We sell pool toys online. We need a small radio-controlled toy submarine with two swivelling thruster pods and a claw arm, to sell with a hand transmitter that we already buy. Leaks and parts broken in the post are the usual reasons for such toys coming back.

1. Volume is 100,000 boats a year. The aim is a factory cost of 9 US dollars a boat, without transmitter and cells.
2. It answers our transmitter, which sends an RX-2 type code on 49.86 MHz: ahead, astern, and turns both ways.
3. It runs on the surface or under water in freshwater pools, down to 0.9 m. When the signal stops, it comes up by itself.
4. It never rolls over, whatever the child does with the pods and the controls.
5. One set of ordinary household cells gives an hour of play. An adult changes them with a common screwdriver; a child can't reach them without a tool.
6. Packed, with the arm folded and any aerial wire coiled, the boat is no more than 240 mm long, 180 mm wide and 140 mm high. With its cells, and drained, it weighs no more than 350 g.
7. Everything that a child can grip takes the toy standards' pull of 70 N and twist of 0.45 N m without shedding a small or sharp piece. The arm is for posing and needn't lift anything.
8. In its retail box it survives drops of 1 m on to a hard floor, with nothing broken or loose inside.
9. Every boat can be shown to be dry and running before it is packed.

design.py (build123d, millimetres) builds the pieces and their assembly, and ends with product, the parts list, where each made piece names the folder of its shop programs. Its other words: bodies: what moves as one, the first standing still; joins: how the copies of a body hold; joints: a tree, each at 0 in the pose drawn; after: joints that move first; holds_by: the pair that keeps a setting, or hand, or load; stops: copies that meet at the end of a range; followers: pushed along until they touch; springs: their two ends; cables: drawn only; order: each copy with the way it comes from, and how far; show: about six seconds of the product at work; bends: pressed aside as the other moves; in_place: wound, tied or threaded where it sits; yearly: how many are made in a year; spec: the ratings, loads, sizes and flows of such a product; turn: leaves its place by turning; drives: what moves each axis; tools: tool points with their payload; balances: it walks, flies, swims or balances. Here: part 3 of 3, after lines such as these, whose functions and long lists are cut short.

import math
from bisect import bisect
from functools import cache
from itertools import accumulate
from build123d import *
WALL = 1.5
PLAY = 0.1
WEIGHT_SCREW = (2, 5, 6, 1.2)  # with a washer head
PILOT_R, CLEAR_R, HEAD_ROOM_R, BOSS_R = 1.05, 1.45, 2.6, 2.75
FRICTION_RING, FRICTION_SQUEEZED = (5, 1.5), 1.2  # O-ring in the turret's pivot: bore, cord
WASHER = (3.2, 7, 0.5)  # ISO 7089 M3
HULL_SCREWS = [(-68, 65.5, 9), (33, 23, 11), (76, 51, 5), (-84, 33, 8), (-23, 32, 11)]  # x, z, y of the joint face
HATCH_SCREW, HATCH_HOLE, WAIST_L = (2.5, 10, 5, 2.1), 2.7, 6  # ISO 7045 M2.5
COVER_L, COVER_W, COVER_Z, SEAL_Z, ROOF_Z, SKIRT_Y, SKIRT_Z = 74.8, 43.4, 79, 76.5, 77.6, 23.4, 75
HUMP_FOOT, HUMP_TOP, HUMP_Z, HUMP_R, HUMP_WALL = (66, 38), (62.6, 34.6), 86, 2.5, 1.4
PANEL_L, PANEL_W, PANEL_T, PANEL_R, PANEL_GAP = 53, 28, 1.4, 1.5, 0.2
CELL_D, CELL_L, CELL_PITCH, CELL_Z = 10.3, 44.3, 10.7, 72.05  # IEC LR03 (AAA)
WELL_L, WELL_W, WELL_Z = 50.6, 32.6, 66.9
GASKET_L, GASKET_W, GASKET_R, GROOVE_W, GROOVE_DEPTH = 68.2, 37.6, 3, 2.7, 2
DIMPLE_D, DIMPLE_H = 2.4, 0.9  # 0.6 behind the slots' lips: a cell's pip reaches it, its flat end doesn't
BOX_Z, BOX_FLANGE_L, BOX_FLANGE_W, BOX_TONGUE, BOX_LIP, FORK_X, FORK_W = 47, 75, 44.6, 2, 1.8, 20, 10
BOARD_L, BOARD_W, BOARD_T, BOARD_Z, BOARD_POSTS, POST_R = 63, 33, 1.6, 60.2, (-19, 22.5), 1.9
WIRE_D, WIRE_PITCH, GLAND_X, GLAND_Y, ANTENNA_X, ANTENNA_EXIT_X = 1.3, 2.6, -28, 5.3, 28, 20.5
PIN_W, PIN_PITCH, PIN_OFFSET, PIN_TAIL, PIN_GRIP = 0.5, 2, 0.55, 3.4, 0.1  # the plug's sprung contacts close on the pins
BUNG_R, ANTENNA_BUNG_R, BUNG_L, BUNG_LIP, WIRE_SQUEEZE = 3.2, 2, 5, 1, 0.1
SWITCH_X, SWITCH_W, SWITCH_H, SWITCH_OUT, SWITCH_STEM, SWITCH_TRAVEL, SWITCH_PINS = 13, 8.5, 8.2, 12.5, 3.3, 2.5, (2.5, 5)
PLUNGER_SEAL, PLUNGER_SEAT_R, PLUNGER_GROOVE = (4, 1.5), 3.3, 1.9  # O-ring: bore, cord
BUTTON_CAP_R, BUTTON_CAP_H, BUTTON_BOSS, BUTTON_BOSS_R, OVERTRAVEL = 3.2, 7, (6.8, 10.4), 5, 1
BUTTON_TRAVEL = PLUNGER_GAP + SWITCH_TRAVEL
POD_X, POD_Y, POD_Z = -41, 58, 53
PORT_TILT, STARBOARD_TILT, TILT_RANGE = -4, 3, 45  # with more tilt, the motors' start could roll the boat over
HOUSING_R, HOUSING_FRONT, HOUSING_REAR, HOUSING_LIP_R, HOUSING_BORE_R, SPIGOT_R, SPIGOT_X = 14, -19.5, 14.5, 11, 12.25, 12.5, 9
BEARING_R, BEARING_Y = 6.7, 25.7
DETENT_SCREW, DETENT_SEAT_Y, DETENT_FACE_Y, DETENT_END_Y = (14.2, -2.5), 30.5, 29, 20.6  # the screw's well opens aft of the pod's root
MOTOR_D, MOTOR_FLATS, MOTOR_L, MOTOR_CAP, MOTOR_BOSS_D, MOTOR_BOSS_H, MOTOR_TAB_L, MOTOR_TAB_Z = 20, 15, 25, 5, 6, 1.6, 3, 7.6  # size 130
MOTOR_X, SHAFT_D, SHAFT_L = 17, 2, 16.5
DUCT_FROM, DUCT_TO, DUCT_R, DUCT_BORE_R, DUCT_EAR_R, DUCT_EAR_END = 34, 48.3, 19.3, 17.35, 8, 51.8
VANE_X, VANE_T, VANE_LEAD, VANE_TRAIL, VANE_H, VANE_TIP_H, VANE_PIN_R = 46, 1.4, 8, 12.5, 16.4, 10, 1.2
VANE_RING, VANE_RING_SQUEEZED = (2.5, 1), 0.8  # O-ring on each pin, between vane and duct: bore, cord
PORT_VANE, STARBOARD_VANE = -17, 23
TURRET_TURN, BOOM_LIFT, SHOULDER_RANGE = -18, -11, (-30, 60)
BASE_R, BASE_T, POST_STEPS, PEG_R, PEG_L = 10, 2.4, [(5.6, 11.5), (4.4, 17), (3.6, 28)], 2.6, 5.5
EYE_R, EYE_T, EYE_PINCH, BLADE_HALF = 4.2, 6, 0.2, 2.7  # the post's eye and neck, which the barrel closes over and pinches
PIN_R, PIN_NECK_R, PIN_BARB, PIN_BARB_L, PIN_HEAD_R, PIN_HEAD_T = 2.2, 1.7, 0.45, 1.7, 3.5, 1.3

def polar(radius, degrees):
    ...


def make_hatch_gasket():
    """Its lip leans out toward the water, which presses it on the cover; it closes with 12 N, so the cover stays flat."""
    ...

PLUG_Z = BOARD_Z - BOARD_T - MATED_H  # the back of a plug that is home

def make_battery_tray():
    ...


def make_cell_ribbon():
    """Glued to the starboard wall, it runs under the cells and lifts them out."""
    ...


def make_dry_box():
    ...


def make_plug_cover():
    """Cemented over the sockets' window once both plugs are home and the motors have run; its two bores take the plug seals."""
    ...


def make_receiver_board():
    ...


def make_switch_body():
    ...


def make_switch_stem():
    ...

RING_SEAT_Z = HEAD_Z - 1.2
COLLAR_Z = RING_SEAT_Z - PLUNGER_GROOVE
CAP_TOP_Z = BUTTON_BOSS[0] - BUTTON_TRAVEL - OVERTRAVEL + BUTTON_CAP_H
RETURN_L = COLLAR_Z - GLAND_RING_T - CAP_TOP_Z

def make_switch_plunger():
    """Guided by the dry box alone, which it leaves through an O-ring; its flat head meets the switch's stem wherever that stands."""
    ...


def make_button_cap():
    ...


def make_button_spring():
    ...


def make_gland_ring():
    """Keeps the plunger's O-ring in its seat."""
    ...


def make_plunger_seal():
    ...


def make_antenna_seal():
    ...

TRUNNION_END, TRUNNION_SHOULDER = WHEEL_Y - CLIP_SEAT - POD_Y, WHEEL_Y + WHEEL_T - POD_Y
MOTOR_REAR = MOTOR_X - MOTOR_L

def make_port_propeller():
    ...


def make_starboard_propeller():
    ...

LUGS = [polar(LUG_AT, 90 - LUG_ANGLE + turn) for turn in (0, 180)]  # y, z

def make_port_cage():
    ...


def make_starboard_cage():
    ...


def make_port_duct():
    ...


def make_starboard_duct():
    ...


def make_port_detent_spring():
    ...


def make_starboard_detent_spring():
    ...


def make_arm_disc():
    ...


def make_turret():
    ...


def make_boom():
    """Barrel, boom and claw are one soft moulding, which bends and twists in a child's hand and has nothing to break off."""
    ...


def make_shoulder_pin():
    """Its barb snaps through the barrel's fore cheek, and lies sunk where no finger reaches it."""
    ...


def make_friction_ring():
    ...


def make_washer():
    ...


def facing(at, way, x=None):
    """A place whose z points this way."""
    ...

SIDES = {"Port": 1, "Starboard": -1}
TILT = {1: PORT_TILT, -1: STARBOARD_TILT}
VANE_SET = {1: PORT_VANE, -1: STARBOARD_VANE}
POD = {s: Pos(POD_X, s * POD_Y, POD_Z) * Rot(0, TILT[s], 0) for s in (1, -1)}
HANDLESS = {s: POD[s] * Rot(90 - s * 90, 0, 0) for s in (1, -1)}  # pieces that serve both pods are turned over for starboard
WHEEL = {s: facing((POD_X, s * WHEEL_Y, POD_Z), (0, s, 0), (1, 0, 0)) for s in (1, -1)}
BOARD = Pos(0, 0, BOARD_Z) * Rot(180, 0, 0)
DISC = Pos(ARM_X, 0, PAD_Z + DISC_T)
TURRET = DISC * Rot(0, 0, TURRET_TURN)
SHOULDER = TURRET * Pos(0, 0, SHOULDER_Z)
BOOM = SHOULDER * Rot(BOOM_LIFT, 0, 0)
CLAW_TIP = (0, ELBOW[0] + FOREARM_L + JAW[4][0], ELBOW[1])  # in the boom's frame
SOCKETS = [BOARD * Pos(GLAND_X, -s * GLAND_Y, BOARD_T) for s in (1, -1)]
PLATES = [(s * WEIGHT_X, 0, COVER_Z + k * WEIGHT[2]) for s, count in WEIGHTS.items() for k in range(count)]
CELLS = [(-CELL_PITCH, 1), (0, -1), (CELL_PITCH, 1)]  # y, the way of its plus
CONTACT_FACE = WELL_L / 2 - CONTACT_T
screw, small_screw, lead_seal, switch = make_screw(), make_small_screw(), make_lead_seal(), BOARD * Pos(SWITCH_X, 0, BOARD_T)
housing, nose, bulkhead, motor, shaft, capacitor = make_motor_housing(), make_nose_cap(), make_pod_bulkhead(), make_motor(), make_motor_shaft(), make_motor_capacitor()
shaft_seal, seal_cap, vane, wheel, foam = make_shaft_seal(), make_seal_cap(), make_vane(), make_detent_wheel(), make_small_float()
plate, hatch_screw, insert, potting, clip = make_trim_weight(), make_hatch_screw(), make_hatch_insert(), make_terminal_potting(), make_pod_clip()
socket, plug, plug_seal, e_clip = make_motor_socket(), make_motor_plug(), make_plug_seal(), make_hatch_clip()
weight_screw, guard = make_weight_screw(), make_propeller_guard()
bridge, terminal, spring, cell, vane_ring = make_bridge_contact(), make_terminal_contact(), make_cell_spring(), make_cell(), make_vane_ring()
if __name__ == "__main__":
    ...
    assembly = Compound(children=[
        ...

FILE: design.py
        Pos(0, 0, SEAL_Z - GROOVE_DEPTH) * make_hatch_gasket(),  # Hatch gasket-1
        Location() * make_battery_tray(),  # Battery tray-1
        Location() * make_dry_box(),  # Dry box-1
        Location() * make_plug_cover(),  # Plug cover-1
        *[facing((s * WELL_L / 2, s * CELL_PITCH / 2, WELL_Z), (-s, 0, 0), (0, -s, 0)) * bridge for s in (1, -1)],  # Bridge contact
        *[facing((s * WELL_L / 2, -s * CELL_PITCH, WELL_Z), (-s, 0, 0), (0, -s, 0)) * terminal for s in (1, -1)],  # Terminal contact
        *[Rot(0, 0, turn) * potting for turn in (0, 180)],  # Terminal potting
        Location() * make_cell_ribbon(),  # Cell ribbon-1
        *[facing((-way * CONTACT_FACE, y, CELL_Z), (way, 0, 0)) * spring for y, way in CELLS],  # Cell spring
        *[facing((way * (CONTACT_FACE - DIMPLE_H - CELL_L), y, CELL_Z), (way, 0, 0)) * cell for y, way in CELLS],  # Cell
        BOARD * make_receiver_board(),  # Receiver board-1
        *[BOARD * Pos(x, 0, BOARD_T) * small_screw for x in BOARD_POSTS],  # Board screw
        *[place * socket for place in SOCKETS],  # Motor socket
        *[place * plug for place in SOCKETS],  # Motor plug
        switch * make_switch_body(),  # Power switch-1
        switch * make_switch_stem(),  # Switch stem-1
        Pos(SWITCH_X, 0, 0) * make_switch_plunger(),  # Switch plunger-1
        Pos(SWITCH_X, 0, RING_SEAT_Z - PLUNGER_SEAL[1] / 2) * make_plunger_seal(),  # Plunger seal-1
        Pos(SWITCH_X, 0, COLLAR_Z) * make_gland_ring(),  # Gland ring-1
        Pos(SWITCH_X, 0, CAP_TOP_Z) * make_button_cap(),  # Button cap-1
        Pos(SWITCH_X, 0, CAP_TOP_Z) * make_button_spring(),  # Button spring-1
        *[HANDLESS[s] * facing((0, TRUNNION_END, 0), (0, 1, 0), (1, 0, 0)) * lead_seal for s in (1, -1)],  # Lead seal
        *[Pos(GLAND_X, s * GLAND_Y, BOX_Z) * plug_seal for s in (1, -1)],  # Plug seal
        Pos(ANTENNA_X, 0, BOX_Z) * make_antenna_seal(),  # Antenna seal-1
        *[HANDLESS[s] * housing for s in (1, -1)],  # Motor housing
        *[HANDLESS[s] * nose for s in (1, -1)],  # Nose cap
        *[HANDLESS[s] * bulkhead for s in (1, -1)],  # Pod bulkhead
        *[HANDLESS[s] * motor for s in (1, -1)],  # Motor
        *[HANDLESS[s] * shaft for s in (1, -1)],  # Motor shaft
        *[HANDLESS[s] * capacitor for s in (1, -1)],  # Motor capacitor
        *[HANDLESS[s] * shaft_seal for s in (1, -1)],  # Shaft seal
        *[HANDLESS[s] * seal_cap for s in (1, -1)],  # Seal cap
        POD[1] * make_port_propeller(),  # Port propeller-1
        POD[-1] * make_starboard_propeller(),  # Starboard propeller-1
        POD[1] * make_port_cage(),  # Port cage-1
        POD[-1] * make_starboard_cage(),  # Starboard cage-1
        *[HANDLESS[s] * guard for s in (1, -1)],  # Propeller guard
        POD[1] * make_port_duct(),  # Port duct-1
        POD[-1] * make_starboard_duct(),  # Starboard duct-1
        *[POD[s] * facing((DUCT_FROM - WALL, s * y, z), (-1, 0, 0)) * small_screw for s in (1, -1) for y, z in LUGS],  # Duct screw
        *[POD[s] * Pos(VANE_X, 0, 0) * Rot(0, 0, VANE_SET[s]) * vane for s in (1, -1)],  # Vane
        *[POD[s] * Pos(VANE_X, 0, k * (VANE_H + VANE_RING_SQUEEZED / 2)) * vane_ring for s in (1, -1) for k in (1, -1)],  # Vane ring
        *[WHEEL[s] * Rot(0, 0, s * TILT[s]) * wheel for s in (1, -1)],  # Detent wheel
        *[WHEEL[s] * Rot(0, 0, s * TILT[s]) * clip for s in (1, -1)],  # Pod clip
        WHEEL[1] * make_port_detent_spring(),  # Port detent spring-1
        WHEEL[-1] * make_starboard_detent_spring(),  # Starboard detent spring-1
        *[facing((POD_X + DETENT_SCREW[0], s * DETENT_SEAT_Y, POD_Z + DETENT_SCREW[1]), (0, s, 0)) * screw for s in (1, -1)],  # Detent screw
        DISC * make_arm_disc(),  # Arm disc-1
        TURRET * make_turret(),  # Turret-1
        TURRET * Pos(0, 0, FRICTION_SQUEEZED / 2 - PEG_L) * make_friction_ring(),  # Friction ring-1
        TURRET * Pos(0, 0, -PEG_L - WASHER[2]) * make_washer(),  # Turret washer-1
        TURRET * facing((0, 0, -PEG_L - WASHER[2]), (0, 0, -1)) * screw,  # Turret screw-1
        BOOM * make_boom(),  # Boom-1
        BOOM * make_shoulder_pin(),  # Shoulder pin-1
    ])


# ---------------------------------------------------------------- product

def spot(place, *point):
    return [round(v, 3) for v in (place * Pos(*point)).position]


def heading(place, *way):
    return [round(v, 4) for v in (Location((0, 0, 0), place.orientation) * Pos(Vector(way).normalized())).position]


def made(name, material, finish, **more):
    return {name: {"folder": name.lower().replace(" ", "_"), "material": material, "finish": finish, **more}}


def put(copies, way=None, travel=30):
    return {"put": [copies] if isinstance(copies, str) else copies, **({"from": list(way), "travel": travel} if way else {})}


def motor_lead(s, k, colour):
    """From a motor's tab along its flat, through the trunnion, and in a loop toward the bow to its plug. The loop lets the pod tilt, and the shells lie side by side while it is plugged in."""
    pod, place, z = f"{'port' if s > 0 else 'starboard'} pod", HANDLESS[s], k * WIRE_PITCH / 2
    x, y = GLAND_X + PIN_OFFSET, s * GLAND_Y - k * PIN_PITCH / 2
    inside = [((MOTOR_REAR - 2.2, -1, k * MOTOR_TAB_Z), (-0.5, -1, -k * 0.2)), ((MOTOR_REAR - 2.6, -5.9, k * 5), (0.5, -1, -k)), ((-2.5, -10.4, k), (1, -0.8, -k * 0.1)),
              ((0, -16, z), (0, -1, 0)), ((0, TRUNNION_END - BUNG_LIP, z), (0, -1, 0))]
    loop = [((POD_X - 8, s * 9.5, POD_Z + s * z), (-1, -s * 0.3, 0)), ((POD_X - 20, y, POD_Z - 1 + s * z * 0.5), (-1, 0, -0.3)), ((POD_X - 27, y, POD_Z - 10), TO_DECK),
            ((POD_X - 18, y, BOX_Z - 11), AFT), ((x - 6, y, BOX_Z - 11), AFT), ((x, y, BOX_Z - BUNG_LIP - 3), TO_BELLY), ((x, y, PLUG_Z), TO_BELLY)]
    return {"d": WIRE_D, "finish": f"{colour} plastic", "through": [[pod, spot(place, *p), heading(place, *w)] for p, w in inside] + [["hull", list(p), list(w)] for p, w in loop]}


def antenna_turn():
    """Once round a screw boss of the port shell, which takes a pull off the solder joint."""
    x, z, y = HULL_SCREWS[1]
    turn = [(polar(BOSS_R + 1.6, -45 * k), polar(1, -45 * k - 90), y + 2.8 + 0.22 * k) for k in range(11)]
    return [((round(x + u, 2), round(v, 2), round(z + w, 2)), (round(du, 2), 0, round(dw, 2))) for (u, w), (du, dw), v in turn]


HULL_COLOUR, POD_COLOUR, ARM_COLOUR, WHITE = "#2a2f36 plastic", "#d2d2bd plastic", "#dfaa72 plastic", "#e6e7e8 plastic"
MOTOR = "small brushed DC motor 130, long shaft with a stepped, knurled end, 4.5 V, 6500 rpm, 0.55 A stalled"
SWITCH = "PCB latching push switch 8.5 x 8.5, self-locking, two poles, 30 V 1 A"
VANE_RANGE = 38  # its leading corners meet the duct
FORE, AFT, TO_STARBOARD, TO_BELLY, TO_DECK = (-1, 0, 0), (1, 0, 0), (0, -1, 0), (0, 0, 1), (0, 0, -1)
bodies, joins, joints, stops, drives, pod_steps, shell_steps = {"hull": ["Port shell-1"]}, [], [], [], [], [], {}
for n, (side, s) in enumerate(SIDES.items(), 1):
    name, fore, aft, inboard = side.lower(), heading(POD[s], *FORE), heading(POD[s], *AFT), (0, -s, 0)
    housing, bulkhead, motor, shaft, wheel = (f"{piece}-{n}" for piece in ("Motor housing", "Pod bulkhead", "Motor", "Motor shaft", "Detent wheel"))
    cage, duct, propeller, detent, hull = (f"{side} {piece}-1" for piece in ("cage", "duct", "propeller", "detent spring", "shell"))
    duct_screws, vane_rings = ([f"{piece}-{2 * n - 1}", f"{piece}-{2 * n}"] for piece in ("Duct screw", "Vane ring"))
    bodies[f"{name} pod"] = [housing, bulkhead, motor, wheel, cage, duct, *duct_screws, *(f"{piece}-{n}" for piece in ("Nose cap", "Motor capacitor", "Shaft seal", "Seal cap", "Lead seal", "Pod clip", "Propeller guard"))]
    bodies[f"{name} propeller"] = [shaft, propeller]
    bodies[f"{name} vane"] = [f"Vane-{n}", *vane_rings]
    joins += [[bulkhead, housing, "glue"], [f"Nose cap-{n}", housing, "glue"], [cage, bulkhead, "glue"], [f"Pod clip-{n}", housing, "clamp"], [f"Seal cap-{n}", bulkhead, "glue"],
              [f"Lead seal-{n}", housing, "press"], [propeller, shaft, "press"], [f"Propeller guard-{n}", cage, "glue"], [f"Motor capacitor-{n}", motor, "solder"], [f"Plug seal-{n}", "Plug cover-1", "press"],
              [motor, bulkhead, "press"], [f"Motor socket-{n}", "Receiver board-1", "solder"], [f"Motor plug-{n}", f"Motor socket-{n}", "press"]]
    tilt = [-TILT_RANGE - TILT[s], TILT_RANGE - TILT[s]]
    joints += [{"name": f"{name} tilt", "type": "hinge", "on": "hull", "moves": f"{name} pod", "at": [POD_X, s * (BEARING_Y + 8), POD_Z], "axis": [0, 1, 0], "range": tilt, "holds_by": [detent, wheel],
                "lifted": True, **({"after": {"turret": 90 - TURRET_TURN}} if s > 0 else {})},
               {"name": f"{name} propeller", "type": "hinge", "on": f"{name} pod", "moves": f"{name} propeller", "at": spot(POD[s], MOTOR_X, 0, 0), "axis": aft},
               {"name": f"{name} vane", "type": "hinge", "on": f"{name} pod", "moves": f"{name} vane", "at": spot(POD[s], VANE_X, 0, 0), "axis": heading(POD[s], *TO_BELLY),
                "range": [-VANE_RANGE - VANE_SET[s], VANE_RANGE - VANE_SET[s]], "holds_by": [vane_rings[0], duct]}]
    stops += [{"joint": f"{name} tilt", "at": end, "between": [housing, hull]} for end in tilt]
    stops += [{"joint": f"{name} vane", "at": end - VANE_SET[s], "between": [f"Vane-{n}", duct]} for end in (-VANE_RANGE, VANE_RANGE)]
    # Against propeller and seal the motor turns 2,800 rpm on half-used cells and 3,700 on fresh ones, for 0.09 and 0.15 N of thrust (0.18 at the most), before the guard's drag.
    drives.append({"joint": f"{name} propeller", "by": [motor, shaft], "rated": 0.0012, "peak": 0.0027, "speed": 3300 * 6})
    pod_steps += [{"group": f"{name} blade", "steps": [put(f"Vane-{n}"), put(vane_rings[0], heading(POD[s], *TO_BELLY)), put(vane_rings[1], heading(POD[s], *TO_DECK))]},
                  {"group": f"{name} nozzle", "steps": [put(duct), put(f"@{name} blade", fore)]},
                  {"group": f"{name} thruster", "steps": [
                      put(bulkhead), put([motor, shaft], fore), put(f"Shaft seal-{n}", aft), put(f"Seal cap-{n}", aft), put(f"Motor capacitor-{n}", fore), put(housing, fore, 45),
                      put(f"Lead seal-{n}", inboard, 12), put(f"Nose cap-{n}", fore), put(cage, aft), put(propeller, aft), put(f"Propeller guard-{n}", aft), put(f"@{name} nozzle", aft), put(duct_screws, fore, 12)]}]
    shell_steps[s] = [put(hull), put(detent, inboard), put(f"Detent screw-{n}", (0, s, 0), 15), put(f"@{name} thruster", (0, s, 0), 35), put(wheel, inboard), put(f"Pod clip-{n}", inboard)]
bodies |= {"turret": ["Turret-1", "Turret washer-1", "Turret screw-1", "Friction ring-1"], "boom": ["Boom-1", "Shoulder pin-1"],
           "button": ["Switch plunger-1", "Button cap-1"], "stem": ["Switch stem-1"]}
PLATE_NAMES = [f"Trim weight-{n + 1}" for n in range(len(PLATES))]
PANEL_OPEN = 20  # the panel is hooked in at this angle
SPRUNG = [("Cell spring-1", "Bridge contact-2", AFT), ("Cell spring-2", "Bridge contact-1", FORE), ("Cell spring-3", "Terminal contact-2", AFT)]

product = {
    "name": "Radio-controlled toy submarine",
    "yearly": 100000,
    "pieces": {
        **made("Port shell", "ABS", HULL_COLOUR), **made("Starboard shell", "ABS", HULL_COLOUR), **made("Deck float", "foam", "white foam"), **made("Small float", "foam", "white foam"),
        **made("Battery cover", "ABS", WHITE), **made("Ballast frame", "ABS", WHITE), **made("Ballast panel", "ABS", WHITE), **made("Trim weight", "stainless steel 430", "stainless steel"),
        **made("Hatch gasket", "silicone", "white rubber"), **made("Battery tray", "ABS", WHITE), **made("Dry box", "ABS", WHITE), **made("Plug cover", "ABS", WHITE),
        **made("Bridge contact", "brass C260", "nickel"), **made("Terminal contact", "brass C260", "nickel"), **made("Cell spring", "spring steel", "nickel"),
        **made("Receiver board", "FR4", "green plastic"), **made("Switch plunger", "ABS", WHITE), **made("Gland ring", "ABS", WHITE), **made("Button cap", "ABS", ARM_COLOUR),
        **made("Button spring", "stainless steel 304", "stainless steel"),
        **made("Lead seal", "silicone", "black rubber"), **made("Plug seal", "silicone", "black rubber"), **made("Antenna seal", "silicone", "black rubber"),
        **made("Motor housing", "polycarbonate (PC)", POD_COLOUR), **made("Nose cap", "ABS", POD_COLOUR), **made("Pod bulkhead", "ABS", WHITE),
        **made("Shaft seal", "rubber NBR", "black rubber"), **made("Seal cap", "ABS", WHITE), **made("Propeller guard", "ABS", POD_COLOUR), **made("Vane", "ABS", POD_COLOUR), **made("Detent wheel", "ABS", WHITE),
        **{k: v for side in SIDES for k, v in {**made(f"{side} propeller", "PP", WHITE), **made(f"{side} cage", "ABS", POD_COLOUR), **made(f"{side} duct", "ABS", POD_COLOUR),
                                               **made(f"{side} detent spring", "acetal (POM)", WHITE, flexible=True)}.items()},
        **made("Arm disc", "ABS", WHITE), **made("Turret", "ABS", ARM_COLOUR), **made("Shoulder pin", "ABS", ARM_COLOUR), **made("Boom", "TPE", ARM_COLOUR),
        "Motor": {"bought": MOTOR, "material": "steel", "finish": "zinc steel", "grams": 16.6},
        "Motor shaft": {"bought": MOTOR, "material": "stainless steel", "finish": "stainless steel", "grams": 0.45},
        "Motor capacitor": {"bought": "ceramic disc capacitor 100 nF 50 V, tinned leads", "material": "tinned copper", "finish": "#c8742c paint", "grams": 0.15},  # the disc is ceramic, only the leads are copper
        "Power switch": {"bought": SWITCH, "material": "pa66", "finish": "black plastic", "grams": 0.97},
        "Switch stem": {"bought": SWITCH, "material": "pom", "finish": "white plastic", "grams": 0.13},
        "Motor socket": {"bought": "JST B2B-PH-K board socket, two poles, 2 A", "material": "pa66", "finish": "white plastic", "grams": 0.13},
        "Motor plug": {"bought": "JST PHR-2 crimp plug, two poles, 2 A", "material": "pa66", "finish": "white plastic", "grams": 0.1},
        "Terminal potting": {"bought": "thixotropic epoxy potting resin", "material": "epoxy", "finish": "black plastic", "grams": 0.05},
        "Cell ribbon": {"bought": "polyester ribbon 8 mm", "material": "fabric", "finish": "red fabric", "grams": 0.06},
        "Pod clip": {"bought": "push-on retaining clip for a 10 mm shaft, stainless", "material": "stainless spring steel 301", "finish": "stainless steel", "grams": 0.25},
        "Hatch screw": {"bought": "captive pan head screw M2.5x10 with waisted shank, stainless", "material": "stainless steel 304", "finish": "stainless steel", "grams": 0.5,
                        "threads": [{"male": True, "d": HATCH_SCREW[0], "pitch": 0.45, "from": [0, 0, -WAIST_L], "to": [0, 0, -HATCH_SCREW[1]]}]},
        "Weight screw": {"bought": "washer head tapping screw 2x5, head 6, stainless", "material": "stainless steel 304", "finish": "stainless steel", "grams": 0.3,
                         "threads": [{"male": True, "d": WEIGHT_SCREW[0], "pitch": -0.6, "from": [0, 0, 0], "to": [0, 0, -WEIGHT_SCREW[1]]}]},
        "Hatch clip": {"bought": "DIN6799 1.9", "material": "stainless spring steel 301", "finish": "stainless steel"},
        "Hatch insert": {"bought": "INSERT M2.5x4"},
        "Cell": {"bought": "CELL AAA", "grams": 11.5},
        "Friction ring": {"bought": "ORING 5x1.5"},
        "Vane ring": {"bought": "ORING 2.5x1", "material": "silicone", "finish": "white rubber"},
        "Plunger seal": {"bought": "ORING 4x1.5"},
        "Turret washer": {"bought": "ISO7089 M3", "material": "stainless steel 304", "finish": "stainless steel"},
        **{f"{use} screw": {"bought": "TAPPING 2.6x8", "material": "stainless steel 304", "finish": "stainless steel"} for use in ("Hull", "Detent", "Turret")},
        **{f"{use} screw": {"bought": "TAPPING 1.7x6", "material": "stainless steel 304", "finish": "stainless steel"} for use in ("Board", "Duct")},
    },
    "bodies": bodies,
    "joins": joins + [
        ["Dry box-1", "Battery tray-1", "glue"], ["Plug cover-1", "Dry box-1", "glue"], ["Gland ring-1", "Dry box-1", "glue"], ["Antenna seal-1", "Dry box-1", "press"], ["Hatch gasket-1", "Battery tray-1", "press"],
        ["Ballast frame-1", "Battery cover-1", "glue"], ["Ballast panel-1", "Ballast frame-1", "snap"], ["Cell ribbon-1", "Battery tray-1", "glue"],
        ["Power switch-1", "Receiver board-1", "solder"], ["Shoulder pin-1", "Boom-1", "snap"], ["Button cap-1", "Switch plunger-1", "glue"],
        ["Deck float-1", "Port shell-1", "glue"], ["Small float-1", "Deck float-1", "glue"], ["Small float-2", "Port shell-1", "glue"],
        *[[f"{piece}-{n}", "Battery tray-1", "press"] for piece in ("Bridge contact", "Hatch insert") for n in (1, 2)],
        *[[f"Terminal potting-{n}", other, "glue"] for n in (1, 2) for other in ("Battery tray-1", f"Terminal contact-{n}")],
        *[[f"Terminal contact-{n}", "Receiver board-1", "solder"] for n in (1, 2)],
        *[[spring, plate, "solder"] for spring, plate, _ in SPRUNG]],

    "joints": joints + [
        {"name": "turret", "type": "hinge", "on": "hull", "moves": "turret", "at": spot(DISC, 0, 0, -2), "axis": [0, 0, 1], "holds_by": ["Friction ring-1", "Arm disc-1"]},
        {"name": "shoulder", "type": "hinge", "on": "turret", "moves": "boom", "at": spot(SHOULDER, 0, 0, 0), "axis": heading(TURRET, *AFT), "range": list(SHOULDER_RANGE), "holds_by": ["Boom-1", "Turret-1"],
         "after": {"turret": 90 - TURRET_TURN}},
        {"name": "power button", "type": "slide", "on": "hull", "moves": "button", "at": [SWITCH_X, 0, RING_SEAT_Z], "axis": [0, 0, 1], "range": [0, BUTTON_TRAVEL]},
        {"name": "switch", "type": "slide", "on": "hull", "moves": "stem", "at": [SWITCH_X, 0, BOARD_Z - BOARD_T - SWITCH_H], "axis": [0, 0, 1], "range": [0, SWITCH_TRAVEL]}],
    "followers": [{"joint": "switch", "between": ["Switch stem-1", "Switch plunger-1"], "toward": -1}],
    "stops": stops + [{"joint": "shoulder", "at": end, "between": ["Boom-1", "Turret-1"]} for end in SHOULDER_RANGE] + [{"joint": "power button", "at": 0, "between": ["Switch plunger-1", "Dry box-1"]}],
    "bends": [["Port detent spring-1", "Detent wheel-1"], ["Starboard detent spring-1", "Detent wheel-2"]],
    "springs": [{"copy": "Button spring-1", "from": ["button", [SWITCH_X, 0, CAP_TOP_Z]], "to": ["hull", [SWITCH_X, 0, CAP_TOP_Z + RETURN_L]]}],
    "drives": drives,
    "tools": [{"on": "Boom-1", "at": spot(BOOM, *CLAW_TIP), "payload_kg": 0}],  # the claw is a dummy and carries nothing
    "balances": True,
    # Supply: three AAA cells, 4.5 V, 0.5 A running and 1.1 A with both motors stalled, through the terminal contacts' tabs, fuse F1 (0.75 A hold)
    # and both poles of switch SW1. A reversed cell doesn't reach its contact; if all three did, D10 would trip the fuse.
    # Radio rail: 2.6 to 3.3 V, 4 mA, from R1 and C2 (220 uF) under zener D1, for the decoder U1 and, through R19 and C14, the detector Q1 (49.86 MHz); its input is the white antenna on J3.
    # Port motor: H-bridge Q2 to Q7 (1 A), chokes L3 and L4, red and black leads plugged into J4. Starboard motor: Q8 to Q13, L5 and L6, leads plugged into J5.
    # No brakes, encoders or sensors: without a signal both bridges are off and the boat floats up.
    # The silicone bungs grip each lead on both sides of the tilt. The antenna's free end is sealed
    "cables": [motor_lead(s, k, colour) for s in (1, -1) for k, colour in ((1, "red"), (-1, "black"))] + [
        {"d": WIRE_D, "finish": "white plastic", "through": [["hull", list(p), list(w)] for p, w in (
            ((ANTENNA_X, 0, BOARD_Z - BOARD_T), TO_DECK), ((ANTENNA_X, 0, BOX_Z - 3), TO_DECK), *antenna_turn(), ((ANTENNA_EXIT_X, 0, 10), TO_DECK), ((ANTENNA_EXIT_X, 0, 6.5), TO_DECK),
            ((ANTENNA_EXIT_X, -7, WIRE_D / 2), TO_STARBOARD), ((21.5, -34, WIRE_D / 2), (0.1, -1, 0)), ((26, -81, WIRE_D / 2), (0.1, -1, 0)), ((29, -130, WIRE_D / 2), TO_STARBOARD))]}],
    # The motor is pressed into its bulkhead first; the greased seal then slides on over a thimble that covers the knurl.
    # A pod's leads come with their plug crimped on and both seals threaded on. Their bare ends go through the empty housing's trunnion and are soldered to the motor outside it;
    # the slack is drawn back as the housing goes on, and the lead seal is slid home. The nose cap holds the motor, and each pod is leak-tested before it gets its propeller.
    # The board is tuned before the box is cemented. The antenna hangs through its open collar, and its seal is slid on afterwards.
    # Each plug passes its shell's bearing, the wheel, the clip and the loose plug cover, and is pushed into its socket by hand, in plain view.
    # Both motors are run; then the cover is slid up the leads and cemented, the seals are pressed in and the box is leak-tested. Box and pods are sealed for life.
    "order": pod_steps + [
        {"group": "board", "steps": [put("Receiver board-1"), put(["Power switch-1", "Switch stem-1"], TO_DECK), put(["Motor socket-1", "Motor socket-2"], TO_DECK)]},
        {"group": "box", "steps": [put("Dry box-1"), put("Switch plunger-1", TO_BELLY, 70), put("Plunger seal-1", TO_DECK, 45), put("Gland ring-1", TO_DECK, 45)]},
        *[{"group": f"sprung contact {n}", "steps": [put(plate), put(spring, way)]} for n, (spring, plate, way) in enumerate(SPRUNG, 1)],
        {"group": "dry unit", "steps": [put("Battery tray-1"), put(["Hatch insert-1", "Hatch insert-2"], TO_DECK), put("Terminal contact-1", TO_BELLY), *(put(f"@sprung contact {n}", TO_BELLY) for n in (1, 2, 3)),
                                        {"put": ["Terminal potting-1", "Terminal potting-2"], "in_place": "poured"}, put("@board", TO_DECK), put(["Board screw-1", "Board screw-2"], TO_DECK),
                                        put("@box", TO_DECK), put("Antenna seal-1", TO_DECK)]},
        {"group": "arm", "steps": [put("Turret-1"), put("Boom-1", heading(BOOM, *TO_BELLY)), put("Shoulder pin-1", heading(BOOM, *AFT)),
                                   *(put(f"{piece}-1", TO_DECK) for piece in ("Arm disc", "Friction ring", "Turret washer", "Turret screw"))]},
        {"group": "floats", "steps": [put("Deck float-1"), put("Small float-1", TO_DECK)]},
        {"group": "starboard side", "steps": shell_steps[-1]},
        {"group": "lid", "steps": [put("Battery cover-1"), put("Ballast frame-1", TO_BELLY), put(["Hatch screw-1", "Hatch screw-2"], TO_BELLY),
                                   put("Hatch clip-1", AFT, 12), put("Hatch clip-2", FORE, 12), *(put(name, TO_BELLY) for name in PLATE_NAMES), put(["Weight screw-1", "Weight screw-2"], TO_BELLY),
                                   {"put": ["Ballast panel-1"], "turn": {"at": [-PANEL_L / 2 - PLAY, 0, HUMP_Z], "axis": [0, -1, 0], "angle": PANEL_OPEN}, "from": heading(Rot(0, -PANEL_OPEN, 0), *AFT), "travel": 30}]},
        *shell_steps[1], put("@dry unit", TO_STARBOARD, 60), *({"put": [copy], "path": [[0, 0, -8], [0, -60, 0]]} for copy in ("Motor plug-1", "Motor plug-2", "Plug cover-1", "Plug seal-1", "Plug seal-2")),
        put("@floats", TO_STARBOARD, 50), put("Small float-2", TO_STARBOARD, 50), put("@arm", TO_STARBOARD, 70), put("@starboard side", TO_STARBOARD, 60),
        put([f"Hull screw-{n + 1}" for n in range(len(HULL_SCREWS))], TO_STARBOARD, 55), put("Button spring-1", TO_DECK, 45), put("Button cap-1", TO_DECK),
        put("Hatch gasket-1", TO_BELLY), put("Cell ribbon-1", TO_BELLY), put([f"Cell-{n}" for n in (1, 2, 3)], TO_BELLY), put("@lid", TO_BELLY)],
    "show": [{"move": {"power button": BUTTON_TRAVEL}, "seconds": 0.3}, {"move": {"power button": 0}, "seconds": 0.2},
             {"move": {"port vane": -PORT_VANE, "starboard vane": -STARBOARD_VANE, "port propeller": -720, "starboard propeller": 720}, "seconds": 1},
             {"move": {"port tilt": TILT_RANGE - PORT_TILT, "starboard tilt": TILT_RANGE - STARBOARD_TILT, "port propeller": -1800, "starboard propeller": 1800, "shoulder": 50, "turret": 108}, "seconds": 1.5},
             {"move": {"port tilt": -TILT_RANGE - PORT_TILT, "starboard tilt": -TILT_RANGE - STARBOARD_TILT, "port propeller": -3240, "starboard propeller": 3240, "shoulder": -8}, "seconds": 1.8},
             {"move": {"port tilt": 0, "starboard tilt": 0, "port vane": 0, "starboard vane": 0, "port propeller": -4320, "starboard propeller": 4320, "shoulder": 0, "turret": 0}, "seconds": 1.2}],
    "spec": {"grams": 297, "volts": 4.5, "watts": 2.5, "run_hours": 1, "depth_m": 0.9, "use": "toy, wet",
             # The toy standards' pull of 70 N and torque of 0.45 N m on what a child can grip, and a thumb on the button.
             # On a duct, 48 mm from the tilt axis, that pull turns the pod against its stop with 3.4 N m.
             # Pulled aside, the soft boom bends into line, and passes the pull to the post with 1.1 N m at the most.
             "loads": [{"on": "Motor housing-1", "newtons": 70, "way": list(TO_DECK), "at": spot(POD[1], 0, 0, HOUSING_R)}, {"joint": "starboard tilt", "newton_metres": 3.4},
                       {"on": "Motor housing-2", "newtons": 70, "way": list(TO_STARBOARD), "at": spot(POD[-1], 0, -HOUSING_R, 0)},
                       {"on": "Boom-1", "newtons": 70, "way": heading(BOOM, *CLAW_TIP), "at": spot(BOOM, *CLAW_TIP)}, {"joint": "shoulder", "newton_metres": 1.1},
                       {"on": "Turret-1", "newtons": 70, "way": heading(TURRET, *AFT), "at": spot(SHOULDER, -EYE_T / 2, 0, 0)},
                       {"on": "Turret-1", "newtons": 70, "way": list(TO_BELLY), "at": spot(SHOULDER, 0, 0, PIN_R + PLAY)},
                       {"on": "Button cap-1", "newtons": 50, "way": list(TO_BELLY), "at": [SWITCH_X, 0, CAP_TOP_Z - BUTTON_CAP_H]}]},
}
